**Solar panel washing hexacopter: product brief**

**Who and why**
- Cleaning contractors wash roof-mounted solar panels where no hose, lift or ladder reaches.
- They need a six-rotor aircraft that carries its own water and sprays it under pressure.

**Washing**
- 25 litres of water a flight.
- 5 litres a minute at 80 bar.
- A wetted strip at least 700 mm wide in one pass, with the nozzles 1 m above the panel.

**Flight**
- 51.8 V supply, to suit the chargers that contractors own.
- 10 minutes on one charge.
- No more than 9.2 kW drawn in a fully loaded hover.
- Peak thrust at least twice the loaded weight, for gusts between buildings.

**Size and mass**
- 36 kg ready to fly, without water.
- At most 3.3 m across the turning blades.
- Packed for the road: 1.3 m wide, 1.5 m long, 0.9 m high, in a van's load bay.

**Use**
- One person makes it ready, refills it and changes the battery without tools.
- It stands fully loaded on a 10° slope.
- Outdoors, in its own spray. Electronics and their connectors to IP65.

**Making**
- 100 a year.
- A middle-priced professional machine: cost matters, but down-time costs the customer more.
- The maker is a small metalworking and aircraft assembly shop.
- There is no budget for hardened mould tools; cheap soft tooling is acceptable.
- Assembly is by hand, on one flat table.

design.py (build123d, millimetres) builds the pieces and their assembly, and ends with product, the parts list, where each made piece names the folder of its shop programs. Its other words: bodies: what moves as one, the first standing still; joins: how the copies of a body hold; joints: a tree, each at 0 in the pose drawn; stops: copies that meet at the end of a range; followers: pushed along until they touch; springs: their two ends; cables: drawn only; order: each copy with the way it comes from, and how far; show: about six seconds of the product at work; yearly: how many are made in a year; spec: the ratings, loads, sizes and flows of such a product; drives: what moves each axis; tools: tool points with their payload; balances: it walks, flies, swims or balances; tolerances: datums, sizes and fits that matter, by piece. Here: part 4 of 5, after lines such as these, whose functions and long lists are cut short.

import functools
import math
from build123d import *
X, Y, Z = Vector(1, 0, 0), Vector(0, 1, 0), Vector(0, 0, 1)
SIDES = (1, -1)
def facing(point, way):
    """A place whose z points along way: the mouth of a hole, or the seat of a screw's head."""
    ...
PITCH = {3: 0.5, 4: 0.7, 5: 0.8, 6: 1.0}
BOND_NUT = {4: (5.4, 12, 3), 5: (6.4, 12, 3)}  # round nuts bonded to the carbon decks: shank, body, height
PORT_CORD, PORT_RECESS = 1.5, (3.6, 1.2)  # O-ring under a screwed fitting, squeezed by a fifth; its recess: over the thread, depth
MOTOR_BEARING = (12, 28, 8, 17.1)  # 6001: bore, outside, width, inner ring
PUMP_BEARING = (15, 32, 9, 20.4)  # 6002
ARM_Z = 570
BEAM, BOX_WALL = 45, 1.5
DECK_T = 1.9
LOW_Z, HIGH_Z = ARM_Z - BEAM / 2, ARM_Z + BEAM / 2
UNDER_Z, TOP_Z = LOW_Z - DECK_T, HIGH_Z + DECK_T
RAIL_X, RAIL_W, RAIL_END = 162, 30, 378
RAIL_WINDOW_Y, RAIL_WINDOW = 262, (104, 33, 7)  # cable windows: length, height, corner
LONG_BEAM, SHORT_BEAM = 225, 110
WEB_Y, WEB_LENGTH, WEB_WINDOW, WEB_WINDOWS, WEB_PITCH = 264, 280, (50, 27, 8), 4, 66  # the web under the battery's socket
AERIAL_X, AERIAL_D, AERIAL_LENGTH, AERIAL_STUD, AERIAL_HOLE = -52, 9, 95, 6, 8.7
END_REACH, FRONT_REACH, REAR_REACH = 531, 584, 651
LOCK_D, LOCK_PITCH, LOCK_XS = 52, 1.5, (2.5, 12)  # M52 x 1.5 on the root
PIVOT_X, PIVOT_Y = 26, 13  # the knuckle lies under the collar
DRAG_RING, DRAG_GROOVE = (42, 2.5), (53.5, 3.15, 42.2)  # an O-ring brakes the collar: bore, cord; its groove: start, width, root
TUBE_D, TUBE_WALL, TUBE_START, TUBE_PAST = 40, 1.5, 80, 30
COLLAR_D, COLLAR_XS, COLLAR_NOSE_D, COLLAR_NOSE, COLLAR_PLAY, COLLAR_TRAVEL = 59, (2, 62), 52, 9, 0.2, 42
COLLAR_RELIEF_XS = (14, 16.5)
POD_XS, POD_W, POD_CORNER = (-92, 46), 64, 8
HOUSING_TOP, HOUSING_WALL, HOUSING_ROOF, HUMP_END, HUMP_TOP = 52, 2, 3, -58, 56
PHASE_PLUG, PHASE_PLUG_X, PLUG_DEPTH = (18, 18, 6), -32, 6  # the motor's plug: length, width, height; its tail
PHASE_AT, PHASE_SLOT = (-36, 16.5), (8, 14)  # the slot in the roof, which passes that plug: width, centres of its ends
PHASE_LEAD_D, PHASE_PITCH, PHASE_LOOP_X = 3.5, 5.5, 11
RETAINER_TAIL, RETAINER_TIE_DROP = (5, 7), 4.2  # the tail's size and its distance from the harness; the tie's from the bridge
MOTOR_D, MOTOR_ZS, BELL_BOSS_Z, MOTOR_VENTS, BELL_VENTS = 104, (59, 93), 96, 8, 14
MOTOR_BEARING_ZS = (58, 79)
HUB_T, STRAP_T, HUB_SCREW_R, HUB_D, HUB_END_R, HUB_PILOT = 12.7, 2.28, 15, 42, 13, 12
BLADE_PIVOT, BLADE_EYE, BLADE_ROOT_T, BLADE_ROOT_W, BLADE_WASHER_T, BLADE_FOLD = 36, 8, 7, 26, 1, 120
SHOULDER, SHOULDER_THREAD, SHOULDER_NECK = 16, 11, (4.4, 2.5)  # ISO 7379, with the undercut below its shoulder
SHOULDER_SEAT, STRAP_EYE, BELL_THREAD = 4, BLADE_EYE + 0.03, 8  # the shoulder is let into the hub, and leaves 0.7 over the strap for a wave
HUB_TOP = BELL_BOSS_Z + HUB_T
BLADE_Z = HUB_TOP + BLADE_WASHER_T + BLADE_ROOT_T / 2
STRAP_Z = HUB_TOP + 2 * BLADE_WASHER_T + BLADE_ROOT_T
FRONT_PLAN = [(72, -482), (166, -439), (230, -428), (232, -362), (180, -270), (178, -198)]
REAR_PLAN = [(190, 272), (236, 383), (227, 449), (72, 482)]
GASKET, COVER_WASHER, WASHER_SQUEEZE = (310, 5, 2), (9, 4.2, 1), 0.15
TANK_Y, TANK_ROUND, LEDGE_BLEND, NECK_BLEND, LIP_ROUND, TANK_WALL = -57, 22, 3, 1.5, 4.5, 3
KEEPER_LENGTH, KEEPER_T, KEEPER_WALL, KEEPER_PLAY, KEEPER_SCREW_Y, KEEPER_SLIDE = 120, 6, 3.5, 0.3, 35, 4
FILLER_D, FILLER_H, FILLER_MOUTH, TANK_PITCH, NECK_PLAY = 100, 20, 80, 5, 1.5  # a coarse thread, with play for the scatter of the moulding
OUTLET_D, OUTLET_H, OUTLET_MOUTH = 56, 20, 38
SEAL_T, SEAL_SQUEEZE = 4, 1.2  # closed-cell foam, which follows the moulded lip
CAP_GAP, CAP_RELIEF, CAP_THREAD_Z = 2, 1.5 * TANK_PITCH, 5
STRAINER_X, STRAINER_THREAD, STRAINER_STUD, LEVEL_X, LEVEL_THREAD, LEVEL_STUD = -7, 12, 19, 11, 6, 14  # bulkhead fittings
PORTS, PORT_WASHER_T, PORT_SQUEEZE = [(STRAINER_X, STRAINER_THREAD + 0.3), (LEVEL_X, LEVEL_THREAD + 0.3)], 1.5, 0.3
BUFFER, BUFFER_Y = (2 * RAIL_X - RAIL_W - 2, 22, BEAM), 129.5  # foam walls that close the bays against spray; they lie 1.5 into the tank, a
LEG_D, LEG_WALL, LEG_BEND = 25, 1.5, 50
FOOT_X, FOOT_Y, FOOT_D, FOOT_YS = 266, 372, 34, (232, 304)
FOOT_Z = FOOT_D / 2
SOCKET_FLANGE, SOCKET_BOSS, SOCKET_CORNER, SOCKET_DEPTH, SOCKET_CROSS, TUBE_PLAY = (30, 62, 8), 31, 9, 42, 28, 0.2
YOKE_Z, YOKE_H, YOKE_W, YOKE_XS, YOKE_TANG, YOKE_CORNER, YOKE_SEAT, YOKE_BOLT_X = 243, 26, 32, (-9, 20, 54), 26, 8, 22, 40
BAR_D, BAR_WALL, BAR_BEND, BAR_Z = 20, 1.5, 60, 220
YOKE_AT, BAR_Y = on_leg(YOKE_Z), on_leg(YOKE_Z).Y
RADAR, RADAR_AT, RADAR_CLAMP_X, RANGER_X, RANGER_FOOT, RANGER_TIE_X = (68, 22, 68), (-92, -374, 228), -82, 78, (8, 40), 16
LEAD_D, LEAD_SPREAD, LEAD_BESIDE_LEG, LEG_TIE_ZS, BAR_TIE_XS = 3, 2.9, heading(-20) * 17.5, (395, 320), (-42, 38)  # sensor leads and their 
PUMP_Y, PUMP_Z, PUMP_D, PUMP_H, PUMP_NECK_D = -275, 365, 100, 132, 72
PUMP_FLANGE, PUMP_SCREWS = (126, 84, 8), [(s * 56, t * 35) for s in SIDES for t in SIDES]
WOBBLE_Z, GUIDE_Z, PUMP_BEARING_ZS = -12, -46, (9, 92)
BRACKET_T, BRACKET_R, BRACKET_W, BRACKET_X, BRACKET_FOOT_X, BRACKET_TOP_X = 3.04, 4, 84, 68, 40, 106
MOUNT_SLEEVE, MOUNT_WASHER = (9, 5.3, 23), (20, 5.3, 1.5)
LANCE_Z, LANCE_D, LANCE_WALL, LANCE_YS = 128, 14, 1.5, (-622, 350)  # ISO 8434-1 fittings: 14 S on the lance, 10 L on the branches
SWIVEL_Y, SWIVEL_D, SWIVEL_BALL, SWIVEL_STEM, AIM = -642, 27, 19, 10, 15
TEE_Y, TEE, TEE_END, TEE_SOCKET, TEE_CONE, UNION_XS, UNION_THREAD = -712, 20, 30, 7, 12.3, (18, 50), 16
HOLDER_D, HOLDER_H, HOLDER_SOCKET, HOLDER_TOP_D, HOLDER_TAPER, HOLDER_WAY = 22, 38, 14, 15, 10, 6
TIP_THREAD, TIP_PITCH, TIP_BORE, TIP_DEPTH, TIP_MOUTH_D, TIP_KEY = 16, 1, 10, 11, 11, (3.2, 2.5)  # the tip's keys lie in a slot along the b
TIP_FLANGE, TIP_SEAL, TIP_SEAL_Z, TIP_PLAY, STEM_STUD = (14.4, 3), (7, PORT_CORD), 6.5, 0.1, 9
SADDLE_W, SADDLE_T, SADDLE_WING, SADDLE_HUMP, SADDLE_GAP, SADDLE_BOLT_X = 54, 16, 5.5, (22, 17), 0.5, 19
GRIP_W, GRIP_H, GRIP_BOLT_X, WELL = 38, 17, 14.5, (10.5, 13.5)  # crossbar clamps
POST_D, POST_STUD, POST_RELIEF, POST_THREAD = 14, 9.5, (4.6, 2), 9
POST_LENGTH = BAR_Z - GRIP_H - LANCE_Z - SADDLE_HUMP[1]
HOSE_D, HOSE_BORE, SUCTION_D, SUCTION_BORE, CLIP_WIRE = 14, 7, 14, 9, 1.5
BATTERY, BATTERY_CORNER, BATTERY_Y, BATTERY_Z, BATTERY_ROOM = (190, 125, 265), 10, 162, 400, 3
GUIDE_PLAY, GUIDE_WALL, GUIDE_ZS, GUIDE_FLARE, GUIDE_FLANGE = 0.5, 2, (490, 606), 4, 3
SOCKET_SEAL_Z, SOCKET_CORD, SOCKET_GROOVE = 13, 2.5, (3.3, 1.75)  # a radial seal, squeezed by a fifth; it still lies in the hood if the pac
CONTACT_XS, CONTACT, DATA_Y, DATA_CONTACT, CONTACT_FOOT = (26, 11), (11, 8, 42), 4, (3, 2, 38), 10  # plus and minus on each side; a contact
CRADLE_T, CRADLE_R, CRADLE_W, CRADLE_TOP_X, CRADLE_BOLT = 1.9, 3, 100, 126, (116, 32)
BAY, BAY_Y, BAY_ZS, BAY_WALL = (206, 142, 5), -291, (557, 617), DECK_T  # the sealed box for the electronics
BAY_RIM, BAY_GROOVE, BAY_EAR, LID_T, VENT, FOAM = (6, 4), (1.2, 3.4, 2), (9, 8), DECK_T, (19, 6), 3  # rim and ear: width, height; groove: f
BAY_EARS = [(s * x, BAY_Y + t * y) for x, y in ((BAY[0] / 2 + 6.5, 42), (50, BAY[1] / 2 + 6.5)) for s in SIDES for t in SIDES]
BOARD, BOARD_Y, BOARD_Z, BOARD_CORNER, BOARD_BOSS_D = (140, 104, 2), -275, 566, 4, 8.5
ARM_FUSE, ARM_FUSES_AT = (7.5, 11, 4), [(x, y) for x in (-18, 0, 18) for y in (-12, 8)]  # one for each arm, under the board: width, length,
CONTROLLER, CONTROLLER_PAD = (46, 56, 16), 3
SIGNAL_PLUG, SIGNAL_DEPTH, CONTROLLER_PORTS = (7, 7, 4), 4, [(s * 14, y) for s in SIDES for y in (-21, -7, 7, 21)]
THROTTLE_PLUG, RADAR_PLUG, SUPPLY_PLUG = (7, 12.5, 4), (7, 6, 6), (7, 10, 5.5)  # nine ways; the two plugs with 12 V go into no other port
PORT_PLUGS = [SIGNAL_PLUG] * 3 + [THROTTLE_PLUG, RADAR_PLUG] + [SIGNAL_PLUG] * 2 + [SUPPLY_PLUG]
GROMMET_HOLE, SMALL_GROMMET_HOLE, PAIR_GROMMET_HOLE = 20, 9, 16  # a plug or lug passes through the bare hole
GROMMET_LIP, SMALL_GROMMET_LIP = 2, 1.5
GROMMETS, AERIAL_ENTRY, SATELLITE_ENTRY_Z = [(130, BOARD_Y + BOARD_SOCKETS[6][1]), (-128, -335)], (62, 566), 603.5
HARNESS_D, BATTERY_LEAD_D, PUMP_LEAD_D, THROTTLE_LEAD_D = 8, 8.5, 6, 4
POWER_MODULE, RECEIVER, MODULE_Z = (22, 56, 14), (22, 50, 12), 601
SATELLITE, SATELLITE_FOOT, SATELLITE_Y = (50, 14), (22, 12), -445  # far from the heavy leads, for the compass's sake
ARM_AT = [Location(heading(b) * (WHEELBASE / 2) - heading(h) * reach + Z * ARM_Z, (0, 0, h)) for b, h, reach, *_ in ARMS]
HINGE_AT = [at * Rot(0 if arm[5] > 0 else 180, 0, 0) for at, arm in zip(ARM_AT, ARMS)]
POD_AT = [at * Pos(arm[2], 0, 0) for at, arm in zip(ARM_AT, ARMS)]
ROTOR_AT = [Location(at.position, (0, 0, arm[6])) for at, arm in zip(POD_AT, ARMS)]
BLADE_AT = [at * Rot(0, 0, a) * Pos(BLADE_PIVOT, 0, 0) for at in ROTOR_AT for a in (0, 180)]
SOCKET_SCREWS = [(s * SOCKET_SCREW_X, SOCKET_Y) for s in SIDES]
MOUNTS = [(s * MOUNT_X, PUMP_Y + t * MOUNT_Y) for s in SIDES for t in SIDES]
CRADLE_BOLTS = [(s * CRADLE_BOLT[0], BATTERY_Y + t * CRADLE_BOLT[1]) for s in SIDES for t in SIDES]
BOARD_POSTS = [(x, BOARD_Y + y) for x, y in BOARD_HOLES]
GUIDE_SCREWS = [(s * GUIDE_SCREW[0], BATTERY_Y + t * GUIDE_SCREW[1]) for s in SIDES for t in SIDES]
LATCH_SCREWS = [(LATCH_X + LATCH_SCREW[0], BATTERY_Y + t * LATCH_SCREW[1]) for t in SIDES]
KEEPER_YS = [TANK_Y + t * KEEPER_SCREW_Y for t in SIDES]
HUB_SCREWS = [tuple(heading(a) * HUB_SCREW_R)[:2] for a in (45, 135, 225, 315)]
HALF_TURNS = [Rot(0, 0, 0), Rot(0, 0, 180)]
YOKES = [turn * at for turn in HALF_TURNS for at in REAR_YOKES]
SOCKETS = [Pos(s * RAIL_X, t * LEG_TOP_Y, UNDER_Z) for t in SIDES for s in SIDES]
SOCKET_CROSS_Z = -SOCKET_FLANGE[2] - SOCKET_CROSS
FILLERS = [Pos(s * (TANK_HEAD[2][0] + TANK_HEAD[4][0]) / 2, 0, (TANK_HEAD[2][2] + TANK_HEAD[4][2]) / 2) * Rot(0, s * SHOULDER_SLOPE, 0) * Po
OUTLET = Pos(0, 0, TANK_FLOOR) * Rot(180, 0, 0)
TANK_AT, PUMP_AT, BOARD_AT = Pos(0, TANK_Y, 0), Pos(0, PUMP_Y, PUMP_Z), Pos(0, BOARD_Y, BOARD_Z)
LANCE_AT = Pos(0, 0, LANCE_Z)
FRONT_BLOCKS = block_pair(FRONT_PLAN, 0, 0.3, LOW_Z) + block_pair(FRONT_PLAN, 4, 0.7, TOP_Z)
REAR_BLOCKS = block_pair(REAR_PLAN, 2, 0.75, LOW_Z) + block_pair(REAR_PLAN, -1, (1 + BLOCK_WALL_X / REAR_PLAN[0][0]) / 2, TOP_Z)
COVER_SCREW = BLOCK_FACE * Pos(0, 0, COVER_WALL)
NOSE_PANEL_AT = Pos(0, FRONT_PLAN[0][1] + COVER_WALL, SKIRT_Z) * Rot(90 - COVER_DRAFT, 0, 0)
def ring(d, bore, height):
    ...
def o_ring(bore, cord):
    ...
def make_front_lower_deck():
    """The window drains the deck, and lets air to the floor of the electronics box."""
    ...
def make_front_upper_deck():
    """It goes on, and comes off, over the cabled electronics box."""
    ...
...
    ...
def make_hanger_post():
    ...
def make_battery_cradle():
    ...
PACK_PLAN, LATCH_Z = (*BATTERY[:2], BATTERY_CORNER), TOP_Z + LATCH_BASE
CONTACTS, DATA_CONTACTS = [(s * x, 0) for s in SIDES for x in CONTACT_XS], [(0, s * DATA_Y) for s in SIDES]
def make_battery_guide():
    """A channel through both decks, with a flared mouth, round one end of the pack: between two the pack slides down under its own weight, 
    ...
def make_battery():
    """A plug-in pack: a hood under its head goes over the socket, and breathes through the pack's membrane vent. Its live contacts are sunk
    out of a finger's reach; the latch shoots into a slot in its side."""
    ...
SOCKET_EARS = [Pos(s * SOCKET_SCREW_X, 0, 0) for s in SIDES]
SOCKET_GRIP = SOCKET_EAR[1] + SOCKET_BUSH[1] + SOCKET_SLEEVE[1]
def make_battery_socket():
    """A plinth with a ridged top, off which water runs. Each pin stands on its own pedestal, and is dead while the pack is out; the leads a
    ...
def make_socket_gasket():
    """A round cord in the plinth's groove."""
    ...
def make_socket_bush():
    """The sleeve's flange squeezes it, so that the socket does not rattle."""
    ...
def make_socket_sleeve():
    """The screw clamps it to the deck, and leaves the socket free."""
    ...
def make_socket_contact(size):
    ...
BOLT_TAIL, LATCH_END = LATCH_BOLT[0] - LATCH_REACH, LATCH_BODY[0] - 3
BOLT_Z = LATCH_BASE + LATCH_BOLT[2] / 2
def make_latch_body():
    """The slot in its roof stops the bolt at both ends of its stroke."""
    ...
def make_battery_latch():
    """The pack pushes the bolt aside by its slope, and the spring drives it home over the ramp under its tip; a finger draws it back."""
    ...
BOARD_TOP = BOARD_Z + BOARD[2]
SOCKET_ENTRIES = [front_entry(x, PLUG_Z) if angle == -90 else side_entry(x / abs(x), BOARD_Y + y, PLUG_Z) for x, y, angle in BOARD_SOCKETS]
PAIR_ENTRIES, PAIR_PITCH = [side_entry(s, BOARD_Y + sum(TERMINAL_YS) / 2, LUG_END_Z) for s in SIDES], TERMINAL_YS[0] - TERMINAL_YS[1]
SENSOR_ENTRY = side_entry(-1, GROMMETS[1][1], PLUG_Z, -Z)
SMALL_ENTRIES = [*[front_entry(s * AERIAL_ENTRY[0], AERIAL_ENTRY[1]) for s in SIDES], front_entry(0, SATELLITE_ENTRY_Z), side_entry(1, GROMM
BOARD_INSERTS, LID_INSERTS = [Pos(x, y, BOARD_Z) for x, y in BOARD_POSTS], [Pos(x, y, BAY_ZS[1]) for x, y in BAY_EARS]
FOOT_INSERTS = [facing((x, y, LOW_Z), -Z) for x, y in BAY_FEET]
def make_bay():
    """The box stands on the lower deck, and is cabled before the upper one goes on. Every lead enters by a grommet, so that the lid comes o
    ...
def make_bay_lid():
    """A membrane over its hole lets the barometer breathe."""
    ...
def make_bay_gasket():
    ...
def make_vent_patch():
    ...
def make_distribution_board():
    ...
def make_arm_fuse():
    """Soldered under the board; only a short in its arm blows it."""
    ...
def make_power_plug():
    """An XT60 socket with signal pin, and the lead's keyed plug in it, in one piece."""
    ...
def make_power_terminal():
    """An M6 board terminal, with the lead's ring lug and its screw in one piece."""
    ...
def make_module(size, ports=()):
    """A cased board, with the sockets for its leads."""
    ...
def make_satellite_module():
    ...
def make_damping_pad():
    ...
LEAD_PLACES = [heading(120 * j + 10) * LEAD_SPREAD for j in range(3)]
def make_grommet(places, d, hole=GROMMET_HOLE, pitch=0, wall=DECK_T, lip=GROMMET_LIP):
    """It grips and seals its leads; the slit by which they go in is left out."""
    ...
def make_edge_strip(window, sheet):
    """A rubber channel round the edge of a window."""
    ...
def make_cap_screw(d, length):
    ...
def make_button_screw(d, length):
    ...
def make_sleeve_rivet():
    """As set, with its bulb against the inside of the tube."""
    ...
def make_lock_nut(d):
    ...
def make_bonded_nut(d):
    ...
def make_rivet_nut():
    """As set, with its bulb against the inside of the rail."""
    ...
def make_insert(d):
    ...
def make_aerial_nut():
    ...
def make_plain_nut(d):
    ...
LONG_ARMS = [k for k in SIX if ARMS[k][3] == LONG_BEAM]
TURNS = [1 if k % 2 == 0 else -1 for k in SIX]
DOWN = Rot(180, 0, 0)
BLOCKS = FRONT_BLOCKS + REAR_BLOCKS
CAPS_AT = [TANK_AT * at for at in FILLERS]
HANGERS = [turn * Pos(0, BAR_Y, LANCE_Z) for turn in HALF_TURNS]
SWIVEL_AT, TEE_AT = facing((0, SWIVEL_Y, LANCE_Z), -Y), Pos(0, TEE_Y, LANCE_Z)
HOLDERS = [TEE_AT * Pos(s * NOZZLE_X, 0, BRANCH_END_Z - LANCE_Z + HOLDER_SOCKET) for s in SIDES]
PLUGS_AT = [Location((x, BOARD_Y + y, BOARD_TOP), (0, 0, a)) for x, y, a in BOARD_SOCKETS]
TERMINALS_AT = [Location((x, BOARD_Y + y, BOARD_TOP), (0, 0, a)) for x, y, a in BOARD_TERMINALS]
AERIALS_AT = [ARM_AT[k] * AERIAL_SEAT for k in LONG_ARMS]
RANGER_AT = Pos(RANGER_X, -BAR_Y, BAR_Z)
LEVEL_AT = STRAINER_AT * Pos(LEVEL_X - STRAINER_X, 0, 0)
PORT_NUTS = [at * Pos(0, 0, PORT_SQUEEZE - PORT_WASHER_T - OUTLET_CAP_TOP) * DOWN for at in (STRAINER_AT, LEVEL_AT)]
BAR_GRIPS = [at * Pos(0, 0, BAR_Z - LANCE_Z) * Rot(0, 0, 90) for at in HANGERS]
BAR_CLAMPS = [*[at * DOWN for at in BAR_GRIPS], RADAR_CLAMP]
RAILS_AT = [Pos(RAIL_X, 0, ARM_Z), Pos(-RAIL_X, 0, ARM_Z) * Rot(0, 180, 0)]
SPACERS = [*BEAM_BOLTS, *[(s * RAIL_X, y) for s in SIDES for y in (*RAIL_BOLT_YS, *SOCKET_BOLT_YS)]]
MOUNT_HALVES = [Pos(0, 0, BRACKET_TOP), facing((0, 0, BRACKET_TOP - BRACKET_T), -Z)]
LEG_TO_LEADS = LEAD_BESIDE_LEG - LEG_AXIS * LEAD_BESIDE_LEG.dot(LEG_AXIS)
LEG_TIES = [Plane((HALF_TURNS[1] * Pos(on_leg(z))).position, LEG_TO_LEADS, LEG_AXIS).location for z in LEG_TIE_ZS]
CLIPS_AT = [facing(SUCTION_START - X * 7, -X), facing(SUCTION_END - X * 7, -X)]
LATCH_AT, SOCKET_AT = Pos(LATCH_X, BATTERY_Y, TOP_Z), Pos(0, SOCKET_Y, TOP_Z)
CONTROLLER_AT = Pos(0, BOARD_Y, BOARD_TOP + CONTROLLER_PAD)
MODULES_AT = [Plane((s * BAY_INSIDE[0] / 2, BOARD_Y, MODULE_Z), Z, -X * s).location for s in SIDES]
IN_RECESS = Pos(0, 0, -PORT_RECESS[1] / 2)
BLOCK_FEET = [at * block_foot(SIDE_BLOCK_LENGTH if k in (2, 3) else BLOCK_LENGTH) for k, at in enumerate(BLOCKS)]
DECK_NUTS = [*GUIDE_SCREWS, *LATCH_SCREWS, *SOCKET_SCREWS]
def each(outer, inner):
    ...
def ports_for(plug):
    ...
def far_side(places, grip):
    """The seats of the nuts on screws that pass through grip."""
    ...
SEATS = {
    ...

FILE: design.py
    "Retainer screw": each(POD_AT, [at * Pos(0, 0, RETAINER_H) for at in RETAINER_TAPS]),
    "Shaft washer": each(ROTOR_AT, [Pos(0, 0, MOTOR_BEARING_ZS[0]) * DOWN]),
    "Shaft screw": each(ROTOR_AT, [Pos(0, 0, MOTOR_BEARING_ZS[0] - 1.2) * DOWN]),
    "Hub screw": each(ROTOR_AT, [Pos(x, y, HUB_TOP) for x, y in HUB_SCREWS]),
    "Blade spring washer": each(BLADE_AT, [Pos(0, 0, STRAP_Z + STRAP_T)]),
    "Blade screw": each(BLADE_AT, [Pos(0, 0, HUB_TOP + SHOULDER - SHOULDER_SEAT)]),
    "Block screw": each(BLOCK_FEET, [Pos(0, 0, DECK_T)]),
    "Cover washer": each(BLOCKS, [COVER_SCREW]),
    "Cover screw": each(BLOCKS, [COVER_SCREW * Pos(0, 0, COVER_WASHER[2] - WASHER_SQUEEZE)]),
    "Leg bolt": [at * facing((s * SOCKET_BOSS / 2, 0, SOCKET_CROSS_Z), X * s) for at, s in zip(SOCKETS, SIDES * 2)],
    "Yoke bolt": [at * cross_hole(Pos(0, 0, 0), YOKE_W / 2) if k % 2 else at * DOWN * cross_hole(Pos(0, 0, 0), YOKE_W / 2) for k, at in enumerate(YOKES)],
    "Crossbar bolt": [at * cross_hole(Pos(YOKE_BOLT_X, 0, 0), YOKE_TANG / 2) if k % 2 else at * DOWN * cross_hole(Pos(YOKE_BOLT_X, 0, 0), YOKE_TANG / 2) for k, at in enumerate(YOKES)],
    "Bar screw": each(BAR_CLAMPS, GRIP_HOLES),
    "Pump screw": [facing((x, PUMP_Y + y, PUMP_Z - BRACKET_T), -Z) for x, y in PUMP_SCREWS],
    "Shield screw": each([PUMP_AT], SHIELD_SCREWS),
    "Head screw": each([PUMP_AT], HEAD_SCREWS),
    "Mount washer": [facing((x, y, UNDER_Z - MOUNT_SLEEVE[2]), -Z) for x, y in MOUNTS],
    "Mount screw": [facing((x, y, UNDER_Z - MOUNT_SLEEVE[2] - MOUNT_WASHER[2]), -Z) for x, y in MOUNTS],
    "Mount nut": [Pos(x, y, LOW_Z) for x, y in MOUNTS],
    "Cradle bolt": [facing((x, y, UNDER_Z - CRADLE_T), -Z) for x, y in CRADLE_BOLTS],
    "Saddle bolt": each(HANGERS, each([Rot(0, 180, 0)], SADDLE_HOLES)),
    "Hanger screw": each(BAR_GRIPS, [Pos(0, 0, -WELL[1])]),
    "Board screw": [Pos(x, y, BOARD_TOP) for x, y in BOARD_POSTS],
    "Board insert": BOARD_INSERTS,
    "Lid insert": LID_INSERTS,
    "Bay insert": FOOT_INSERTS,
    "Bay screw": each(FOOT_INSERTS, [Pos(0, 0, DECK_T)]),
    "Lid screw": [Pos(x, y, BAY_ZS[1] + LID_T) for x, y in BAY_EARS],
    "Deck nut": [facing((x, y, HIGH_Z), -Z) for x, y in DECK_NUTS],
    "Guide screw": [Pos(x, y, TOP_Z + GUIDE_FLANGE) for x, y in GUIDE_SCREWS],
    "Keeper nut": [facing((s * RAIL_X, y, LOW_Z), -Z) for s in SIDES for y in KEEPER_YS],
    "Keeper screw": [facing((s * RAIL_X, y, LOW_Z - KEEPER_T), -Z) for s in SIDES for y in KEEPER_YS],
    "Battery socket screw": [Pos(x, y, TOP_Z + SOCKET_GRIP) for x, y in SOCKET_SCREWS],
    "Latch screw": [Pos(x, y, LATCH_Z) for x, y in LATCH_SCREWS],
}
for nut, bolt, grip in (("Leg nut", "Leg bolt", SOCKET_BOSS), ("Yoke nut", "Yoke bolt", YOKE_W),
                        ("Crossbar nut", "Crossbar bolt", YOKE_TANG), ("Cradle nut", "Cradle bolt", CRADLE_T + DECK_T),
                        ("Saddle nut", "Saddle bolt", 2 * (SADDLE_GAP + SADDLE_WING))):
    SEATS[nut] = far_side(SEATS[bolt], grip)


def copies(piece, places):
    return [at * piece for at in places]


if __name__ == "__main__":
    beams = {LONG_BEAM: make_long_beam(), SHORT_BEAM: make_short_beam()}
    assembly = Compound(children=[
        Pos(0, 0, 0) * make_front_lower_deck(),  # Front lower deck-1
        Pos(0, 0, 0) * make_front_upper_deck(),  # Front upper deck-1
        Pos(0, 0, 0) * make_rear_lower_deck(),  # Rear lower deck-1
        Pos(0, 0, 0) * make_rear_upper_deck(),  # Rear upper deck-1
        Pos(0, WEB_Y + DECK_T / 2, ARM_Z) * Rot(90, 0, 0) * make_deck_web(),  # Deck web-1
        *copies(make_side_rail(), RAILS_AT),  # Side rail
        *copies(make_frame_spacer(), [Pos(x, y, LOW_Z) for x, y in SPACERS]),  # Frame spacer
        *copies(make_edge_strip(RAIL_WINDOW, BOX_WALL), each(RAILS_AT, [Pos(-RAIL_W / 2, s * RAIL_WINDOW_Y, 0) * Plane.YZ.location for s in SIDES])),  # Rail edge strip
        *copies(make_tank_buffer(), [Pos(0, TANK_Y - s * (BUFFER_Y + BUFFER[1] / 2), ARM_Z) for s in SIDES]),  # Tank buffer
        *copies(beams[LONG_BEAM], [ARM_AT[k] for k in LONG_ARMS]),  # Long beam
        *copies(beams[SHORT_BEAM], [ARM_AT[k] for k in (0, 2, 3, 4)]),  # Short beam
        *copies(make_end_hinge_root(), [HINGE_AT[k] for k in (0, 3)]),  # End hinge root
        *copies(make_side_hinge_root(), [HINGE_AT[k] for k in (1, 2, 4, 5)]),  # Side hinge root
        *copies(make_hinge_bush(), each(HINGE_AT, [Pos(PIVOT_X, PIVOT_Y, 0)])),  # Hinge bush
        *copies(make_hinge_pin(), each(HINGE_AT, [Pos(PIVOT_X, PIVOT_Y, 0)])),  # Hinge pin
        *copies(make_hinge_sleeve(), HINGE_AT),  # Hinge sleeve
        *copies(make_lock_collar(), ARM_AT),  # Lock collar
        *copies(o_ring(*DRAG_RING), each(ARM_AT, [facing((DRAG_GROOVE[0] + DRAG_GROOVE[1] / 2, 0, 0), X)])),  # Drag ring
        *copies(make_catch_body(), each(HINGE_AT, [CATCH_SEAT])),  # Catch body
        *copies(make_catch_pin(), each(HINGE_AT, [CATCH_SEAT])),  # Catch pin
        *copies(make_end_arm_tube(), [ARM_AT[k] for k in (0, 3)]),  # End arm tube
        *copies(make_front_arm_tube(), [ARM_AT[k] for k in (1, 5)]),  # Front arm tube
        *copies(make_rear_arm_tube(), [ARM_AT[k] for k in (2, 4)]),  # Rear arm tube
        *copies(make_motor_base(), POD_AT),  # Motor base
        *copies(make_controller_housing(), POD_AT),  # Controller housing
        *copies(make_housing_gasket(), POD_AT),  # Housing gasket
        *copies(make_speed_controller(), POD_AT),  # Speed controller
        *copies(make_plug(PHASE_PLUG), each(POD_AT, [PHASE_SEAT])),  # Phase plug
        *copies(make_plug(HARNESS_PLUG), each(POD_AT, [HARNESS_SOCKET])),  # Harness plug
        *copies(make_plug_retainer(), each(POD_AT, [RETAINER_AT])),  # Plug retainer
        *copies(make_tie(HARNESS_D, *RETAINER_TAIL), each(POD_AT, [RETAINER_AT * Pos(0, 0, -RETAINER_TIE_DROP) * Rot(0, 0, -90)])),  # Harness tie
        *copies(make_motor_stator(), POD_AT),  # Motor stator
        *copies(make_motor_winding(), POD_AT),  # Motor winding
        *copies(make_grommet([X * x for x in PHASE_OFFSETS], PHASE_LEAD_D, *PHASE_SLOT, HOUSING_ROOF), each(POD_AT, [PHASE_ENTRY])),  # Phase grommet
        *copies(make_motor_bell(), ROTOR_AT),  # Motor bell
        *copies(make_outer_ring(MOTOR_BEARING), each(POD_AT, [Pos(0, 0, z) for z in MOTOR_BEARING_ZS])),  # Motor bearing outer ring
        *copies(make_inner_ring(MOTOR_BEARING), each(POD_AT, [Pos(0, 0, z) for z in MOTOR_BEARING_ZS])),  # Motor bearing inner ring
        *copies(make_hub_plate(), each(ROTOR_AT, [Pos(0, 0, BELL_BOSS_Z)])),  # Hub plate
        *copies(make_hub_strap(), each(ROTOR_AT, [Pos(0, 0, STRAP_Z)])),  # Hub strap
        *copies(make_blade(1), [at * Pos(0, 0, BLADE_Z) for j, at in enumerate(BLADE_AT) if TURNS[j // 2] > 0]),  # Anticlockwise blade
        *copies(make_blade(-1), [at * Pos(0, 0, BLADE_Z) for j, at in enumerate(BLADE_AT) if TURNS[j // 2] < 0]),  # Clockwise blade
        *copies(ring(22, BLADE_EYE + 0.2, BLADE_WASHER_T), each(BLADE_AT, [Pos(0, 0, HUB_TOP), Pos(0, 0, STRAP_Z - BLADE_WASHER_T)])),  # Blade washer
        *copies(make_lamp_lens(), each(POD_AT[:1], [Pos(POD_XS[1], 0, 0)])),  # Nose lamp lens
        *copies(make_lamp_lens(), each(POD_AT[1:], [Pos(POD_XS[1], 0, 0)])),  # Lamp lens
        *copies(make_lamp_board(), each(POD_AT, [Pos(POD_XS[1], 0, 0)])),  # Lamp board
        *copies(make_plug(SIGNAL_PLUG), each(POD_AT, [Pos(POD_XS[1], 0, 0) * LAMP_SOCKET])),  # Lamp plug
        Pos(0, 0, 0) * make_front_cover(),  # Front cover-1
        NOSE_PANEL_AT * make_nose_panel(),  # Nose panel-1
        Pos(0, 0, 0) * make_rear_cover(),  # Rear cover-1
        *copies(make_cover_block(), FRONT_BLOCKS[:2] + REAR_BLOCKS),  # Cover block
        *copies(make_side_block(), FRONT_BLOCKS[2:]),  # Side block
        *copies(make_cover_gasket(), [Pos(0, FRONT_PLAN[-1][1] - 2, TOP_Z), Pos(0, REAR_PLAN[0][1] + 2, TOP_Z)]),  # Cover gasket
        TANK_AT * make_tank(),  # Tank-1
        *copies(make_tank_keeper(), each([TANK_AT], HALF_TURNS)),  # Tank keeper
        *copies(make_filler_cap(), CAPS_AT),  # Filler cap
        *copies(make_filler_seal(), each(CAPS_AT, [Pos(0, 0, FILLER_H - SEAL_SQUEEZE)])),  # Filler seal
        TANK_AT * OUTLET * make_outlet_cap(),  # Outlet cap-1
        TANK_AT * OUTLET * Pos(0, 0, OUTLET_H - SEAL_SQUEEZE) * make_outlet_seal(),  # Outlet seal-1
        STRAINER_AT * make_strainer(),  # Strainer-1
        LEVEL_AT * make_level_switch(),  # Level switch-1
        STRAINER_AT * Pos(0, 0, PORT_SQUEEZE - PORT_WASHER_T) * ring(18, STRAINER_THREAD, PORT_WASHER_T),  # Strainer seal-1
        LEVEL_AT * Pos(0, 0, PORT_SQUEEZE - PORT_WASHER_T) * ring(10, LEVEL_THREAD, PORT_WASHER_T),  # Level switch seal-1
        PORT_NUTS[0] * make_plain_nut(STRAINER_THREAD),  # Strainer nut-1
        PORT_NUTS[1] * make_plain_nut(LEVEL_THREAD),  # Level switch nut-1
        *copies(make_leg_socket(), SOCKETS),  # Leg socket
        *copies(make_leg_frame(), HALF_TURNS),  # Leg frame
        *copies(make_foot_sleeve(), each(HALF_TURNS, [facing((FOOT_X, t * FOOT_YS[0], FOOT_Z), Y * t) for t in SIDES])),  # Foot sleeve
        *copies(make_leg_yoke(), YOKES),  # Leg yoke
        *copies(make_crossbar(), HALF_TURNS),  # Crossbar

        *copies(make_bar_clamp(), BAR_CLAMPS),  # Bar clamp
        *copies(make_bar_cap(), BAR_GRIPS),  # Bar cap
        Pos(0, 0, 0) * make_radar(),  # Radar-1
        RANGER_AT * make_height_sensor(),  # Height sensor-1
        *copies(make_tie(BAR_D, RANGER_FOOT[0], BAR_D / 2), [RANGER_AT * Plane((s * RANGER_TIE_X, 0, 0), -Z, X).location for s in SIDES]),  # Sensor tie
        *copies(make_tie(BAR_D, LEAD_D, (BAR_D + LEAD_D) / 2), [Plane((x, -BAR_Y, BAR_Z), Y, X).location for x in BAR_TIE_XS]),  # Bar tie
        *copies(make_tie(LEG_D, 2 * LEAD_SPREAD + LEAD_D, LEG_TO_LEADS.length), LEG_TIES),  # Leg tie
        *copies(make_aerial(), AERIALS_AT),  # Aerial
        *copies(make_aerial_nut(), far_side(AERIALS_AT, BOX_WALL)),  # Aerial nut
        *copies(make_pump_bracket(), each([Pos(0, PUMP_Y, 0)], HALF_TURNS)),  # Pump bracket
        *copies(make_rubber_mount(), each([Pos(x, y, 0) for x, y in MOUNTS], MOUNT_HALVES)),  # Rubber mount
        *copies(ring(*MOUNT_SLEEVE), [facing((x, y, UNDER_Z), -Z) for x, y in MOUNTS]),  # Mount sleeve
        *copies(ring(*MOUNT_WASHER), SEATS["Mount washer"]),  # Mount washer
        PUMP_AT * make_pump_case(),  # Pump case-1
        PUMP_AT * make_pump_motor(),  # Pump motor-1
        *copies(make_box_plug(), each([PUMP_AT], BOX_PLUGS)),  # Box plug
        PUMP_AT * make_pump_rotor(),  # Pump rotor-1
        *copies(make_outer_ring(PUMP_BEARING), [PUMP_AT * Pos(0, 0, z) for z in PUMP_BEARING_ZS]),  # Pump bearing outer ring
        *copies(make_inner_ring(PUMP_BEARING), [PUMP_AT * Pos(0, 0, z) for z in PUMP_BEARING_ZS]),  # Pump bearing inner ring
        *copies(make_plunger(), [PUMP_AT * Pos(x, y, top) for (x, y), top in zip(PLUNGERS, PLUNGER_TOPS)]),  # Plunger
        PUMP_AT * Pos(*PLUNGERS[0], GUIDE_Z) * make_plunger_spring(SPRING_LENGTHS[0]),  # Plunger spring pressed-1
        *copies(make_plunger_spring(SPRING_LENGTHS[1]), [PUMP_AT * Pos(x, y, GUIDE_Z) for x, y in PLUNGERS[1:]]),  # Plunger spring
        PUMP_AT * make_pump_head(),  # Pump head-1
        *copies(make_check_valve(), each([PUMP_AT], INLET_VALVES + OUTLET_VALVES)),  # Check valve
        *copies(make_water_seal(), each([PUMP_AT], WATER_SEALS)),  # Water seal
        PUMP_AT * BYPASS_SEAT * make_bypass_valve(),  # Bypass valve-1
        PUMP_AT * GAUGE_PORT * make_gauge(),  # Gauge-1
        PUMP_AT * DRAIN_PORT * make_drain_plug(),  # Drain plug-1
        PUMP_AT * DRAIN_PORT * IN_RECESS * o_ring(8, PORT_CORD),  # Drain seal-1
        PUMP_AT * BYPASS_SEAT * IN_RECESS * o_ring(14, PORT_CORD),  # Bypass seal-1
        PUMP_AT * INLET_PORT * IN_RECESS * o_ring(16, PORT_CORD),  # Inlet seal-1
        *copies(o_ring(SWIVEL_STEM, PORT_CORD), each([PUMP_AT * GAUGE_PORT, TEE_AT * TEE_PORT], [IN_RECESS])),  # Stem seal
        PUMP_AT * INLET_PORT * make_suction_coupling(),  # Suction coupling-1
        PUMP_AT * OUTLET_PORT * make_hose_nut(),  # Hose nut-1
        Pos(0, 0, 0) * make_pressure_hose(),  # Pressure hose-1
        Pos(0, 0, 0) * make_suction_hose(),  # Suction hose-1
        *copies(make_hose_clip(), CLIPS_AT),  # Hose clip
        LANCE_AT * make_lance(),  # Lance-1
        Pos(0, ELBOW_Y, LANCE_Z) * make_lance_elbow(),  # Lance elbow-1
        *copies(make_lance_saddle(), each(HANGERS, [Pos(0, 0, 0), Rot(0, 180, 0)])),  # Lance saddle
        *copies(make_hanger_post(), each(HANGERS, [SADDLE_TAP])),  # Hanger post
        SWIVEL_AT * make_swivel_socket(),  # Swivel socket-1
        SWIVEL_AT * make_swivel_ball(),  # Swivel ball-1
        TEE_AT * make_tee(),  # Tee-1
        *copies(make_union_nut(), [TEE_AT * facing((0, 0, 0), X * s) for s in SIDES]),  # Union nut
        *copies(make_branch(), each([TEE_AT], HALF_TURNS)),  # Branch
        *copies(make_nozzle_holder(), HOLDERS),  # Nozzle holder
        *copies(make_nozzle_tip(), each(HOLDERS, [Pos(0, 0, -HOLDER_H)])),  # Nozzle tip
        *copies(o_ring(*TIP_SEAL), each(HOLDERS, [Pos(0, 0, TIP_SEAL_Z - HOLDER_H)])),  # Tip seal
        *copies(make_nozzle_cap(), HOLDERS),  # Nozzle cap
        Pos(0, BATTERY_Y, 0) * make_battery_cradle(),  # Battery cradle-1
        *copies(make_battery_guide(), each([Pos(0, BATTERY_Y, 0)], HALF_TURNS)),  # Battery guide
        Pos(0, BATTERY_Y, 0) * make_battery(),  # Battery-1
        SOCKET_AT * make_battery_socket(),  # Battery socket-1
        SOCKET_AT * Pos(0, 0, SOCKET_SEAL_Z) * make_socket_gasket(),  # Socket gasket-1
        *copies(make_socket_bush(), each([SOCKET_AT], SOCKET_EARS)),  # Socket bush
        *copies(make_socket_sleeve(), each([SOCKET_AT], SOCKET_EARS)),  # Socket sleeve
        *copies(make_socket_contact(CONTACT), [SOCKET_AT * Pos(x, y, 0) for x, y in CONTACTS]),  # Socket contact
        *copies(make_socket_contact(DATA_CONTACT), [SOCKET_AT * Pos(x, y, 0) for x, y in DATA_CONTACTS]),  # Data contact
        LATCH_AT * make_latch_body(),  # Latch body-1
        LATCH_AT * make_battery_latch(),  # Battery latch-1
        LATCH_AT * facing((BOLT_TAIL, 0, BOLT_Z), X) * ring(10, 8.2, LATCH_END - BOLT_TAIL),  # Latch spring-1
        Pos(0, 0, 0) * make_bay(),  # Bay-1
        Pos(0, 0, 0) * make_bay_lid(),  # Bay lid-1
        Pos(0, BAY_Y, BAY_ZS[1] - BAY_GROOVE[2]) * make_bay_gasket(),  # Bay gasket-1
        Pos(0, BAY_Y, BAY_ZS[1] + LID_T) * make_vent_patch(),  # Vent patch-1
        BOARD_AT * make_distribution_board(),  # Distribution board-1
        *copies(make_arm_fuse(), [BOARD_AT * Pos(x, y, 0) for x, y in ARM_FUSES_AT]),  # Arm fuse
        *copies(make_power_plug(), PLUGS_AT),  # Power plug
        *copies(make_power_terminal(), TERMINALS_AT),  # Power terminal
        Pos(0, BOARD_Y, BOARD_TOP) * make_damping_pad(),  # Damping pad-1
        CONTROLLER_AT * make_module(CONTROLLER, zip(CONTROLLER_PORTS, PORT_PLUGS)),  # Flight controller-1
        *copies(make_plug(SIGNAL_PLUG), ports_for(SIGNAL_PLUG)),  # Signal plug
        *copies(make_plug(THROTTLE_PLUG), ports_for(THROTTLE_PLUG)),  # Throttle plug
        *copies(make_plug(RADAR_PLUG), ports_for(RADAR_PLUG)),  # Radar plug
        *copies(make_plug(SUPPLY_PLUG), ports_for(SUPPLY_PLUG)),  # Supply plug
        MODULES_AT[1] * make_module(POWER_MODULE),  # Power module-1
        MODULES_AT[0] * make_module(RECEIVER),  # Receiver-1
        Pos(0, SATELLITE_Y, TOP_Z) * make_satellite_module(),  # Satellite module-1
        *copies(make_grommet([Vector()], PUMP_LEAD_D), [Pos(*GROMMETS[0], UNDER_Z), SOCKET_ENTRIES[6]]),  # Pump lead grommet
        *copies(make_grommet(LEAD_PLACES, LEAD_D), [Pos(*GROMMETS[1], UNDER_Z), SENSOR_ENTRY]),  # Sensor lead grommet
        *copies(make_grommet([Vector()], HARNESS_D), SOCKET_ENTRIES[:6]),  # Harness grommet
        *copies(make_grommet([X * s * PAIR_PITCH / 2 for s in SIDES], BATTERY_LEAD_D, PAIR_GROMMET_HOLE, PAIR_PITCH), PAIR_ENTRIES),  # Pair grommet
        *copies(make_grommet([Vector()], LEAD_D, SMALL_GROMMET_HOLE, lip=SMALL_GROMMET_LIP), SMALL_ENTRIES),  # Small grommet
        *copies(ring(16, 8.4, 0.5), SEATS["Blade spring washer"]),  # Blade spring washer
        *copies(make_blade_screw(), SEATS["Blade screw"]),  # Blade screw
        *copies(ring(15, 5.3, 1.2), SEATS["Shaft washer"]),  # Shaft washer
        *copies(ring(*COVER_WASHER), SEATS["Cover washer"]),  # Cover washer
        *copies(make_sleeve_rivet(), SEATS["Sleeve rivet"]),  # Sleeve rivet
        *copies(make_button_screw(5, 12), SEATS["Frame bolt"]),  # Frame bolt
        *copies(make_cap_screw(5, 20), SEATS["Socket bolt"]),  # Socket bolt
        *copies(make_button_screw(5, 8), SEATS["Root screw"]),  # Root screw
        *copies(make_button_screw(3, 6), SEATS["Tube screw"]),  # Tube screw
        *copies(make_button_screw(3, 10), SEATS["Lamp screw"]),  # Lamp screw
        *copies(make_cap_screw(4, 16), SEATS["Clamp screw"]),  # Clamp screw
        *copies(make_cap_screw(3, 10), SEATS["Base screw"]),  # Base screw
        *copies(make_cap_screw(4, 10), SEATS["Motor screw"]),  # Motor screw
        *copies(make_button_screw(5, 10), SEATS["Shaft screw"]),  # Shaft screw
        *copies(make_cap_screw(3, 8), SEATS["Controller screw"]),  # Controller screw
        *copies(make_button_screw(3, 12), SEATS["Retainer screw"]),  # Retainer screw
        *copies(make_cap_screw(4, 20), SEATS["Hub screw"]),  # Hub screw
        *copies(make_button_screw(4, 10), SEATS["Block screw"]),  # Block screw
        *copies(make_button_screw(4, 10), SEATS["Cover screw"]),  # Cover screw
        *copies(make_button_screw(5, 40), SEATS["Leg bolt"]),  # Leg bolt
        *copies(make_button_screw(5, 40), SEATS["Yoke bolt"]),  # Yoke bolt
        *copies(make_button_screw(5, 35), SEATS["Crossbar bolt"]),  # Crossbar bolt
        *copies(make_cap_screw(4, 25), SEATS["Bar screw"]),  # Bar screw
        *copies(make_cap_screw(5, 10), SEATS["Pump screw"]),  # Pump screw
        *copies(make_cap_screw(5, 30), SEATS["Mount screw"]),  # Mount screw
        *copies(make_button_screw(5, 12), SEATS["Cradle bolt"]),  # Cradle bolt
        *copies(make_cap_screw(4, 20), SEATS["Saddle bolt"]),  # Saddle bolt
        *copies(make_button_screw(3, 6), SEATS["Board screw"]),  # Board screw
        *copies(make_button_screw(4, 12), SEATS["Battery socket screw"]),  # Battery socket screw
        *copies(make_button_screw(4, 8), SEATS["Latch screw"]),  # Latch screw
        *copies(make_button_screw(4, 8), SEATS["Guide screw"]),  # Guide screw
        *copies(make_button_screw(3, 6), SEATS["Lid screw"]),  # Lid screw
        *copies(make_button_screw(4, 8), SEATS["Bay screw"]),  # Bay screw
        *copies(make_button_screw(5, 16), SEATS["Keeper screw"]),  # Keeper screw
        *copies(make_cap_screw(4, 16), SEATS["Shield screw"]),  # Shield screw
        *copies(make_cap_screw(5, 55), SEATS["Head screw"]),  # Head screw
        *copies(make_button_screw(5, 10), SEATS["Hanger screw"]),  # Hanger screw
        *copies(make_bonded_nut(4), SEATS["Deck nut"]),  # Deck nut
        *copies(make_bonded_nut(5), SEATS["Mount nut"]),  # Mount nut
        *copies(make_rivet_nut(), SEATS["Rail nut"]),  # Rail nut
        *copies(make_rivet_nut(), SEATS["Keeper nut"]),  # Keeper nut
        *copies(make_lock_nut(5), SEATS["Leg nut"]),  # Leg nut
        *copies(make_lock_nut(5), SEATS["Yoke nut"]),  # Yoke nut
        *copies(make_lock_nut(5), SEATS["Crossbar nut"]),  # Crossbar nut
        *copies(make_lock_nut(5), SEATS["Cradle nut"]),  # Cradle nut
        *copies(make_lock_nut(4), SEATS["Saddle nut"]),  # Saddle nut
        *copies(make_insert(3), SEATS["Board insert"]),  # Board insert
        *copies(make_insert(3), SEATS["Lid insert"]),  # Lid insert
        *copies(make_insert(4), SEATS["Bay insert"]),  # Bay insert
    ])


# ================================================================ product
def of(piece, k=0, n=1):
    """The names of the k-th set of n copies."""
    return [f"{piece}-{k * n + i + 1}" for i in range(n)]


def one(piece, k=0):
    return f"{piece}-{k + 1}"


def xyz(v):
    return [round(c, 4) for c in (v.position if isinstance(v, Location) else Vector(v))]


def axis(at, way=Z):
    return xyz((at * Pos(way)).position - at.position)


def thread(male, d, pitch, mouth, depth):
    """A thread that runs depth into the piece from mouth."""
    return {"male": male, "d": d, "pitch": pitch, "from": xyz(mouth), "to": xyz(mouth * Pos(0, 0, -depth))}


def port_thread(d, pitch, mouth, depth):
    return thread(False, d, pitch, mouth * Pos(0, 0, -PORT_RECESS[1]), depth - PORT_RECESS[1])


def made(name, material, finish, **more):
    return {name: {"folder": name.lower().replace(" ", "_"), "material": material, "finish": finish, **more}}


def bought(name, what, finish, material, grams, **more):
    return {name: {"bought": what, "finish": finish, "material": material, "grams": grams, **more}}


AL, BLACK, PLASTIC = "aluminium 6061-T6", "black anodised", "black plastic"
MOTOR, PUMP = "brushless outrunner motor 9620, 110 rpm/V, 14S, 1.75 kW rated and 4.5 kW peak, IPX6", "axial plunger pump 5 L/min 80 bar with brushless motor 52 V 1 kW and driver"
LAMP, SWIVEL = "potted navigation lamp 12 V 2 W for 40 mm tube, with brass inserts", "ball swivel joint 160 bar, 3 N m of friction, with 14 mm compression end"
HINGE, CATCH = "friction torque hinge insert 5 N m, knurled 12 mm barrel and 6 mm shaft", "stainless spring plunger 8 x 13, press-in, 5 mm pin, 3.5 mm stroke, 6 to 12 N"
PLUG_SET = "floating anti-spark battery socket 14S, 300 A rated and 600 A peak, with four 8 mm pins, two CAN pins, potted leads and a radial seal, IP67 when mated"
LATCH = "spring slam latch, 16 x 16 bolt with ramped tip, 12 mm stroke, 10 to 20 N"
MOUNT = "captive two-piece rubber mount 18 x 23, 30 Shore A, with 9 mm sleeve and snubbing washer for M5"
STANDARD = {
    "Frame bolt": "ISO7380 M5x12", "Socket bolt": "ISO4762 M5x20", "Root screw": "ISO7380 M5x8", "Tube screw": "ISO7380 M3x6",
    "Lamp screw": "ISO7380 M3x10", "Clamp screw": "ISO4762 M4x16", "Base screw": "ISO4762 M3x10", "Motor screw": "ISO4762 M4x10",
    "Shaft screw": "ISO7380 M5x10", "Controller screw": "ISO4762 M3x8", "Retainer screw": "ISO7380 M3x12", "Hub screw": "ISO4762 M4x20", "Block screw": "ISO7380 M4x10",
    "Cover screw": "ISO7380 M4x10", "Leg bolt": "ISO7380 M5x40", "Yoke bolt": "ISO7380 M5x40", "Crossbar bolt": "ISO7380 M5x35",
    "Bar screw": "ISO4762 M4x25", "Pump screw": "ISO4762 M5x10", "Mount screw": "ISO4762 M5x30", "Cradle bolt": "ISO7380 M5x12",
    "Saddle bolt": "ISO4762 M4x20", "Board screw": "ISO7380 M3x6", "Battery socket screw": "ISO7380 M4x12", "Latch screw": "ISO7380 M4x8",
    "Guide screw": "ISO7380 M4x8", "Lid screw": "ISO7380 M3x6", "Bay screw": "ISO7380 M4x8", "Keeper screw": "ISO7380 M5x16",
    "Hanger screw": "ISO7380 M5x10", "Leg nut": "ISO7040 M5", "Yoke nut": "ISO7040 M5",
    "Crossbar nut": "ISO7040 M5", "Cradle nut": "ISO7040 M5", "Saddle nut": "ISO10511 M4",
    "Strainer nut": "ISO4032 M12", "Level switch nut": "ISO4032 M6", "Aerial nut": "CLINCH M6", "Blade spring washer": "DIN137 M8"}
O_RINGS = {"Drag ring": DRAG_RING, "Tip seal": TIP_SEAL, **{name: (d, PORT_CORD) for name, d in (("Stem seal", SWIVEL_STEM), ("Drain seal", 8), ("Bypass seal", 14), ("Inlet seal", 16))}}
GROMMET_KINDS = {"Pump lead": ("20 mm for one 6 mm lead", 2.5), "Sensor lead": ("20 mm for three 3 mm leads", 2.5), "Harness": ("20 mm for one 8 mm lead", 2.5),
                 "Pair": ("34 x 16 for two 8.5 mm leads", 3), "Small": ("9 mm for one 3 mm lead", 0.7), "Phase": ("22 x 8 for three 3.5 mm leads", 1.7)}
PIECES = {
    **{k: v for name in ("Deck web", "Bay lid", "Side rail", "Long beam", "Short beam",
                         "Controller housing", "Cover block", "Side block", "Leg socket", "Leg yoke", "Hinge sleeve") for k, v in made(name, AL, BLACK).items()},
    **{k: v for name in ("End hinge root", "Side hinge root")
       for k, v in made(name, AL, BLACK, threads=[thread(True, LOCK_D, LOCK_PITCH, facing((LOCK_XS[1], 0, 0), X), LOCK_XS[1] - LOCK_XS[0])]).items()},
    **made("Lock collar", AL, BLACK, threads=[thread(False, LOCK_D, LOCK_PITCH, facing((COLLAR_XS[0], 0, 0), -X), COLLAR_RELIEF_XS[0] - COLLAR_XS[0])]),
    **{k: v for name in ("Bay", "Battery guide", "Tank keeper", "Plug retainer") for k, v in made(name, "PA12", PLASTIC).items()},
    **{k: v for name in ("Filler seal", "Outlet seal", "Bay gasket") for k, v in made(name, "foam", "black foam").items()},
    **made("Hub plate", "aluminium 7075-T6", BLACK),
    **made("Hub strap", "aluminium 7075-T6", BLACK),
    **made("Motor base", "aluminium 6063-T6", BLACK),
    **made("Front cover", "ABS", "#f7e017 plastic"),
    **made("Nose panel", "ABS", "#f7e017 plastic"),
    **made("Rear cover", "ABS", "#f7e017 plastic"),
    **made("Cover gasket", "rubber EPDM", "black rubber"),
    **made("Housing gasket", "rubber EPDM", "black rubber"),
    **made("Tank", "HDPE", "white plastic", threads=[*[thread(True, FILLER_D, TANK_PITCH, at * Pos(0, 0, FILLER_H - LIP_ROUND), FILLER_H - LIP_ROUND - CAP_GAP) for at in FILLERS],
                                                     thread(True, OUTLET_D, TANK_PITCH, OUTLET * Pos(0, 0, OUTLET_H - LIP_ROUND), OUTLET_H - LIP_ROUND - CAP_GAP)]),
    **made("Filler cap", "acetal (POM)", PLASTIC, threads=[thread(False, FILLER_D, TANK_PITCH, facing((0, 0, CAP_THREAD_Z), -Z), cap_sizes(FILLER_H, 0)[0] - CAP_RELIEF - CAP_THREAD_Z)]),
    **made("Outlet cap", "acetal (POM)", PLASTIC, threads=[thread(False, OUTLET_D, TANK_PITCH, facing((0, 0, CAP_THREAD_Z), -Z), cap_sizes(OUTLET_H, 0)[0] - CAP_RELIEF - CAP_THREAD_Z)]),
    **made("Leg frame", AL, "black paint"),
    **made("Crossbar", "aluminium 6061-T4", "black paint"),
    **made("Bar clamp", AL, "aluminium"),
    **made("Bar cap", AL, "aluminium"),
    **made("Tank buffer", "foam", "black foam"),
    **made("Foot sleeve", "rubber EPDM", "black rubber"),
    **made("Pump bracket", "aluminium 5052-H32", BLACK),
    **made("Battery cradle", "aluminium 5052-H32", BLACK),
    **made("Lance", "stainless steel 304", "stainless steel"),
    **made("Branch", "stainless steel 304", "stainless steel"),
    **made("Nozzle holder", "brass C360", "brass", threads=[thread(True, TIP_THREAD, TIP_PITCH, Pos(0, 0, THREAD_TOP), HOLDER_H + THREAD_TOP)]),
    **made("Lance saddle", AL, "aluminium", threads=[thread(False, 6, 1, SADDLE_TAP, SADDLE_HUMP[1] - LANCE_D / 2)]),
    **made("Hanger post", "brass C360", "brass", threads=[thread(True, 6, 1, Pos(0, 0, -POST_RELIEF[1]), POST_STUD - POST_RELIEF[1]),
                                                                           thread(False, 5, PITCH[5], Pos(0, 0, POST_LENGTH), POST_THREAD)]),
    **made("Distribution board", "FR4", "black plastic"),
    **bought("Arm fuse", "surface-mounted board fuse 100 A, 75 V", "white plastic", "FR4", 1),
    **{k: v for name, grams in (("Front lower deck", 237), ("Front upper deck", 154), ("Rear lower deck", 303), ("Rear upper deck", 298)) for k, v in bought(
        name, f"carbon fibre plate {DECK_T} with glass cloth on both faces, routed to drawing, edges and holes sealed with resin", "#1c1c1e plastic", "carbon fibre", grams).items()},
    **{k: v for name, d in (("Mount nut", 5), ("Deck nut", 4)) for k, v in bought(
        name, f"round stainless nut M{d}, 12 x 3 with a short shank, for bonding", "stainless steel", "stainless steel", 2.4,
        threads=[thread(False, d, PITCH[d], facing((0, 0, -0.9), -Z), BOND_NUT[d][2] + 0.9)]).items()},
    **{k: v for name, reach in (("End arm tube", END_REACH), ("Front arm tube", FRONT_REACH), ("Rear arm tube", REAR_REACH)) for k, v in bought(
        name, f"roll-wrapped carbon fibre tube 40 x 37, {reach + TUBE_PAST - TUBE_START} long", "#1c1c1e plastic", "carbon fibre", round(0.285 * (reach + TUBE_PAST - TUBE_START))).items()},
    **bought("Hinge bush", HINGE, "stainless steel", "stainless steel", 9),
    **bought("Hinge pin", HINGE, "stainless steel", "stainless steel", 12),
    **bought("Catch body", CATCH, "stainless steel", "stainless steel", 2.8),
    **bought("Catch pin", CATCH, "stainless steel", "stainless steel", 2.2),
    **bought("Phase plug", "sealed keyed three-pole motor plug with 4 mm contacts, 60 A rated and 120 A peak, IP67", PLASTIC, "PA6", 7),
    **bought("Harness plug", "XT60I plug 35 A, 100 A for a minute, with signal pin and sealing boot, IP67", "#f0b010 plastic", "PA6", 4),
    **bought("Lamp plug", "sealed keyed latching plug, two ways, IP67", PLASTIC, "PA6", 0.3),
    **bought("Signal plug", "keyed latching signal plug, four ways at 1.25 mm pitch", "white plastic", "PA6", 0.2),
    **bought("Throttle plug", "keyed latching signal plug, nine ways at 1.25 mm pitch", "white plastic", "PA6", 0.4),
    **bought("Radar plug", "keyed latching plug, two rows of two ways at 2 mm pitch", PLASTIC, "PA6", 0.3),
    **bought("Supply plug", "keyed latching plug, four ways at 2 mm pitch, 3 A", "white plastic", "PA6", 0.4),
    **bought("Motor stator", MOTOR, BLACK, "aluminium", 465, threads=[thread(False, 4, PITCH[4], at, 8) for at in STATOR_TAPS]),
    **bought("Motor winding", MOTOR, "copper", "copper", 165),
    **bought("Motor bell", MOTOR, BLACK, "aluminium", 290, threads=[*[thread(False, 4, PITCH[4], Pos(x, y, BELL_BOSS_Z), BELL_THREAD) for x, y in HUB_SCREWS],
                                                                 thread(False, 5, PITCH[5], facing((0, 0, MOTOR_BEARING_ZS[0]), -Z), 12)]),
    **bought("Motor bearing outer ring", "sealed ball bearing 6001-2RS", "steel", "bearing steel", 15),
    **bought("Motor bearing inner ring", "sealed ball bearing 6001-2RS", "steel", "bearing steel", 6),
    **bought("Speed controller", "potted FOC speed controller 14S 80 A, 120 A peak, with 12 V lamp output and brass inserts, IPX6", "dark green plastic", "FR4", 130,
             threads=[thread(False, 3, PITCH[3], at, PLUG_DEPTH) for at in RETAINER_TAPS]),
    **bought("Anticlockwise blade", "folding propeller blade 35.5 x 17 inch CCW, carbon-filled nylon", "#77777f plastic", "PA6", 85),
    **bought("Clockwise blade", "folding propeller blade 35.5 x 17 inch CW, carbon-filled nylon", "#77777f plastic", "PA6", 85),
    **bought("Blade washer", "nylon friction washer 8 x 22 x 1", PLASTIC, "PA6", 0.4),
    **bought("Blade screw", "shoulder screw ISO 7379 8 x 16 M6", "blackened steel", "steel", 13.5,
             threads=[thread(True, 6, PITCH[6], Pos(0, 0, -SHOULDER - SHOULDER_NECK[1]), SHOULDER_THREAD - SHOULDER_NECK[1])]),
    **bought("Shaft washer", "large washer ISO 7093 M5", "stainless steel", "stainless steel", 1.5),
    **bought("Nose lamp lens", LAMP, "#9ff5cf plastic", "PC", 24, threads=[thread(False, 3, PITCH[3], at, 6) for at in LAMP_TAPS]),
    **bought("Lamp lens", LAMP, "clear", "PC", 24, threads=[thread(False, 3, PITCH[3], at, 6) for at in LAMP_TAPS]),
    **bought("Lamp board", LAMP, "white plastic", "FR4", 5),
    **bought("Strainer", "suction strainer 50 mesh with M12 banjo elbow and 9 mm barb", PLASTIC, "PP", 14, threads=[thread(True, STRAINER_THREAD, 1.75, Pos(0, 0, 0), STRAINER_STUD)]),
    **bought("Level switch", "optical level switch 5 V, M6, with plug", PLASTIC, "PC", 4, threads=[thread(True, LEVEL_THREAD, PITCH[6], Pos(0, 0, 0), LEVEL_STUD)]),

    **bought("Radar", "obstacle radar 24 GHz 12 V 2 W, IP67, with cradle for 20 mm tube and brass inserts", "#2c2c2e plastic", "PC", 150, threads=[thread(False, 4, PITCH[4], at, 10) for at in RADAR_TAPS]),
    **bought("Height sensor", "laser rangefinder 5 V 0.5 W, IP67, with foot for 20 mm tube", PLASTIC, "PC", 20),
    **bought("Aerial", "whip aerial 2.4 GHz, M6 stud", PLASTIC, "ABS", 10, threads=[thread(True, 6, PITCH[6], Pos(0, 0, 0), AERIAL_STUD)]),
    **bought("Rubber mount", MOUNT, "black rubber", "rubber EPDM", 2.5),
    **bought("Mount sleeve", MOUNT, "stainless steel", "stainless steel", 7.5),
    **bought("Mount washer", MOUNT, "stainless steel", "stainless steel", 3.5),
    **bought("Pump case", PUMP, "#222224 paint", "aluminium", 370, threads=[*[thread(False, 5, PITCH[5], facing((x, y, 0), -Z), PUMP_FLANGE[2]) for x, y in PUMP_SCREWS],
                                                                          *[thread(False, 5, PITCH[5], at, 13) for at in HEAD_TAPS]]),
    **bought("Pump motor", PUMP, "#222224 paint", "aluminium", 1250, threads=[*[thread(False, 4, PITCH[4], at, 10) for at in SHIELD_TAPS],
                                                                            *[thread(False, 6, PITCH[6], at, 6) for at in BOX_PLUGS]]),
    **bought("Box plug", PUMP, "brass", "brass", 4, threads=[thread(True, 6, PITCH[6], Pos(0, 0, 0), 5)]),
    **bought("Pump rotor", PUMP, "steel", "steel", 620),
    **bought("Pump bearing outer ring", PUMP, "steel", "steel", 20),
    **bought("Pump bearing inner ring", PUMP, "steel", "steel", 10),
    **bought("Plunger", PUMP, "stainless steel", "stainless steel", 37),
    **bought("Plunger spring pressed", PUMP, "steel", "spring steel", 4),
    **bought("Plunger spring", PUMP, "steel", "spring steel", 4),
    **bought("Pump head", PUMP, "brass", "brass", 900, threads=[port_thread(16, 1.5, INLET_PORT, 9), thread(True, 14, 1.5, OUTLET_PORT * Pos(0, 0, 10), 10),
                                                                 port_thread(10, 1, GAUGE_PORT, STEM_STUD + 1), port_thread(14, 1.5, BYPASS_SEAT, 10), port_thread(8, 1, DRAIN_PORT, 8)]),
    **bought("Drain plug", PUMP, "#e2401c paint", "brass", 18, threads=[thread(True, 8, 1, Pos(0, 0, 0), 7)]),
    **bought("Shield screw", PUMP, "stainless steel", "stainless steel", 2.4, threads=[thread(True, 4, PITCH[4], Pos(0, 0, 0), 16)]),
    **bought("Head screw", PUMP, "stainless steel", "stainless steel", 10, threads=[thread(True, 5, PITCH[5], Pos(0, 0, -33), 22)]),
    **bought("Check valve", PUMP, "stainless steel", "stainless steel", 2),
    **bought("Water seal", PUMP, "black rubber", "rubber NBR", 0.5),
    **bought("Bypass valve", "bypass valve cartridge 80 bar, M14 x 1.5", "brass", "brass", 65, threads=[thread(True, 14, 1.5, Pos(0, 0, 0), 9)]),
    **bought("Gauge", "pressure gauge 45 mm, 160 bar, M10 x 1 back stem", "#5a5a5c paint", "stainless steel", 70, threads=[thread(True, 10, 1, Pos(0, 0, 0), STEM_STUD)]),
    **bought("Suction coupling", "hose quick coupling with shut-off valve, M16 x 1.5 to 9 mm barb", "#e2401c plastic", "acetal", 45, threads=[thread(True, 16, 1.5, Pos(0, 0, 0), 8)]),
    **bought("Hose nut", "hose swivel nut M14 x 1.5 with sealing cone and crimp sleeve", PLASTIC, "brass", 50, threads=[thread(False, 14, 1.5, facing((0, 0, 0), -Z), 10)]),
    **bought("Pressure hose", "braided pressure hose 7 x 14, 160 bar", "black rubber", "rubber", 210, tube=HOSE_D),
    **bought("Suction hose", "braided silicone hose 9 x 14", "white plastic", "silicone", 45, tube=SUCTION_D),
    **bought("Hose clip", "spring wire hose clip 14 mm", "stainless steel", "stainless spring steel 301", 1, flexible=True),
    **bought("Lance elbow", "compression elbow 14 mm with hose crimp sleeve, 160 bar", "brass", "brass", 110),
    **bought("Swivel socket", SWIVEL, "brass", "brass", 75),
    **bought("Swivel ball", SWIVEL, "stainless steel", "stainless steel", 55, threads=[thread(True, SWIVEL_STEM, 1, Pos(0, 0, STEM_LENGTH + STEM_STUD), STEM_STUD)]),
    **bought("Tee", "compression tee ISO 8434-1 10 L, M16 x 1.5, with M10 x 1 branch", "stainless steel", "stainless steel", 90,
             threads=[*[thread(True, UNION_THREAD, 1.5, facing((s * TEE_END, 0, 0), X * s), 14) for s in SIDES], port_thread(SWIVEL_STEM, 1, TEE_PORT, STEM_STUD + 1)]),
    **bought("Union nut", "compression nut with cutting ring ISO 8434-1 10 L, M16 x 1.5", "brass", "brass", 40, threads=[thread(False, UNION_THREAD, 1.5, facing((0, 0, UNION_XS[0]), -Z), 13)]),
    **bought("Nozzle tip", "keyed fan nozzle tip 25 deg, 0.7 mm, with 10 mm stem, 160 bar", "brass", "brass", 11),
    **bought("Nozzle cap", "knurled nozzle cap nut M16 x 1", "brass", "brass", 40, threads=[thread(False, TIP_THREAD, TIP_PITCH, Pos(0, 0, THREAD_TOP), HOLDER_H + THREAD_TOP + 2)]),
    **{name: {"bought": f"ORING {bore}x{cord}", "finish": "black rubber", "material": "rubber NBR"} for name, (bore, cord) in O_RINGS.items()},
    **bought("Battery", "lithium battery pack in a hard case, 14S 51.8 V 30 Ah, with BMS protection, fuse and thermistor; it reports volts, current, charge and temperature by CAN", "#c9cacc plastic", "PC", 10000),
    **bought("Battery socket", PLUG_SET, "orange plastic", "PA6", 60),
    **bought("Socket contact", PLUG_SET, "brass", "copper", 22),
    **bought("Data contact", PLUG_SET, "brass", "copper", 1.4),
    **bought("Socket gasket", PLUG_SET, "black rubber", "silicone", 1.2),
    **bought("Socket bush", PLUG_SET, "black rubber", "silicone", 1.1),
    **bought("Socket sleeve", PLUG_SET, "stainless steel", "stainless steel", 3.6),
    **bought("Latch body", LATCH, PLASTIC, "PA6-GF30", 22),
    **bought("Battery latch", LATCH, "orange plastic", "acetal", 15),
    **bought("Latch spring", LATCH, "stainless steel", "stainless spring steel 301", 1),
